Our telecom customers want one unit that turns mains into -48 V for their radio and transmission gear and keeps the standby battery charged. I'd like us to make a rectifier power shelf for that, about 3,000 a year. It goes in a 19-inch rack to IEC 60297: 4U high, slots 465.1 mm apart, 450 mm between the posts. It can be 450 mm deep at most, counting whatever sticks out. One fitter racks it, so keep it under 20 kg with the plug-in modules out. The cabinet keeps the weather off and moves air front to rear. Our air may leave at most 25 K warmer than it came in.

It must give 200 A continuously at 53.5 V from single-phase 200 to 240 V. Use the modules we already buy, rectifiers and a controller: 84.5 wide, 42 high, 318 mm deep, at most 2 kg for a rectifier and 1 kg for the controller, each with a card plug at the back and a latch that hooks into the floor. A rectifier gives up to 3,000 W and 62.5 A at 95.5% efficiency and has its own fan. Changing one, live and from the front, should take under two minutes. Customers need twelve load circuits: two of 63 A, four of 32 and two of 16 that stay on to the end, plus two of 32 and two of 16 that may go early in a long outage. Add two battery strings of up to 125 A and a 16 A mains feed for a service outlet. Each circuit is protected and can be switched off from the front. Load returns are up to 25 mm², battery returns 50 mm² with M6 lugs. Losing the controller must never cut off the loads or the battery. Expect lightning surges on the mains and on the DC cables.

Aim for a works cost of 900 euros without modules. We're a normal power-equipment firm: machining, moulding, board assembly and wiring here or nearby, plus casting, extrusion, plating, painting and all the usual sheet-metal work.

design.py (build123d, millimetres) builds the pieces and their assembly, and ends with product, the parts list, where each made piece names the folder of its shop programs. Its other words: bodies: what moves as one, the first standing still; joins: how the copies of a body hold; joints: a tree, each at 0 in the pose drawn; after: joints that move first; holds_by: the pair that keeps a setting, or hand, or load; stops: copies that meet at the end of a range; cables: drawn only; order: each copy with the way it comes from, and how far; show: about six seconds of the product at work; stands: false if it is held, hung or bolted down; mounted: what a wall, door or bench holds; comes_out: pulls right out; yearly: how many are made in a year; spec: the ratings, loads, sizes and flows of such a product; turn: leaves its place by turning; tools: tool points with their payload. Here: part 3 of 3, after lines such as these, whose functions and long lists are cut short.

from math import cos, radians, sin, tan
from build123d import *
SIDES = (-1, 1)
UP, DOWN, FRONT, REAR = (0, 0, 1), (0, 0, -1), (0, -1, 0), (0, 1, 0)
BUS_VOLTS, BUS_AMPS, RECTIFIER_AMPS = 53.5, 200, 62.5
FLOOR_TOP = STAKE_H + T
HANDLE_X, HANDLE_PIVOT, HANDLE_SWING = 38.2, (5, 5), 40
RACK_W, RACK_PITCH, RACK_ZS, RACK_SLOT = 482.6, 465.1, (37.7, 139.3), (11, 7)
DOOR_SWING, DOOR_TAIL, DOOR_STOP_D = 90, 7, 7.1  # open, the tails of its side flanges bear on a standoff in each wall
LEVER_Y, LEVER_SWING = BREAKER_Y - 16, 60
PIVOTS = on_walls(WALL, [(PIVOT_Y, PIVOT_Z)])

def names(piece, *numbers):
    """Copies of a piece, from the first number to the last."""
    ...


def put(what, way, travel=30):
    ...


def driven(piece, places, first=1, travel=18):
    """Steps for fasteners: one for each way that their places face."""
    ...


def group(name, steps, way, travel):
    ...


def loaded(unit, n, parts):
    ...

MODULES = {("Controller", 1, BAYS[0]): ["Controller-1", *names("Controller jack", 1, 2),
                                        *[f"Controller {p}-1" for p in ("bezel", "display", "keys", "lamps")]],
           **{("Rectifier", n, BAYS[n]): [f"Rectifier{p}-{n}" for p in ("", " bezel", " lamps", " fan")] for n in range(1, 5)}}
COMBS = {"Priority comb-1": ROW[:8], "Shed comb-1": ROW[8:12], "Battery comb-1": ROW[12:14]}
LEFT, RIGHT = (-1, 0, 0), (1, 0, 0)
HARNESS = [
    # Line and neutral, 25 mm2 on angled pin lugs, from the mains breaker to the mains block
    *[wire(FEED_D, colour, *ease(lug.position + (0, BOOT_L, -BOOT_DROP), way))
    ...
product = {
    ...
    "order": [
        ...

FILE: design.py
        *group("panel", [put("Front panel-1", UP), put("Stud-17", DOWN, 12), put("Stud nut-17", UP, 12),
                         put(names("Thumb sleeve", 1, 2) + names("Thumb screw", 1, 2), FRONT, 20)], FRONT, 30),
        put(names("Pivot washer", 1, 2), FRONT),
        *driven("Pivot screw", PIVOTS),
        # The inner washers and nuts go on with the panel swung down; here they come through the open top
        *[{"put": [copy], "path": [[-reach * s, 0, 0], [0, 30, 0], [0, 0, 78], [0, 35, 0], [0, 0, 50]]}
          for n, s in enumerate(SIDES, 1) for copy, reach in ((f"Pivot washer-{n + 2}", 12), (f"Pivot nut-{n}", 9.5))],
        # A module slides home, its handle is folded in to latch it, and the screw locks the handle
        *[step for (unit, n, x), parts in MODULES.items() for step in (
            *loaded(unit, n, parts),
            {**put(f"{unit} handle-{n}", FRONT), "turn": {"at": [x, HANDLE_PIVOT[0], FLOOR_TOP + HANDLE_PIVOT[1]], "axis": RIGHT, "angle": 35}},
            put(f"{unit} screw-{n}", FRONT, 10))],
    ],
    "cables": HARNESS,

    "show": [
        {"light": True, "seconds": 0.5},
        {"move": {"rectifier 2 lock": 2520}, "seconds": 0.5},
        {"move": {"rectifier 2 latch": HANDLE_SWING}, "seconds": 0.5},
        {"move": {"rectifier 2 slide": 220}, "seconds": 1.2},
        {"move": {"rectifier 2 slide": 0}, "seconds": 1},
        {"move": {"rectifier 2 latch": 0}, "seconds": 0.4},
        {"move": {"rectifier 2 lock": 0, "thumb screw 1": 1800, "thumb screw 2": 1800}, "seconds": 0.6},
        {"move": {"panel": DOOR_SWING}, "seconds": 1.2},
        {"move": {"mains breaker 1": LEVER_SWING}, "seconds": 0.4},
    ],
    "spec": {
        "size": [RACK_W, None, 177], "volts": 230, "watts": 11200,  # taken from the mains at 200 A out
        "mates": [["Left ear-1", "rack 19 4U"], ["Controller jack-2", "RJ45 jack"]],
        "swap": {"pull": FRONT, "grip": "Rectifier handle-2", "release": "rectifier 2 latch", "tools": True, "undo": ["Rectifier screw-2"]},
        "air": {"in": FRONT, "watts": 500, "rise": 18},
        "live": {bar: BUS_VOLTS for bar in ("Negative bar-1", "Collector-2", "Shunt-1", *COMBS)},
        "amps": {"Centre bar-1": BUS_AMPS, "Negative bar-1": BUS_AMPS, "Return bar-1": BUS_AMPS, "Priority comb-1": BUS_AMPS,
                 "Shed comb-1": 96, "Battery comb-1": BUS_AMPS, "Collector-1": BUS_AMPS * 3 / 4, "Collector-2": BUS_AMPS / 2},
    },
    "stands": False,
    "mounted": ["Left ear-1", "Right ear-1"],
}
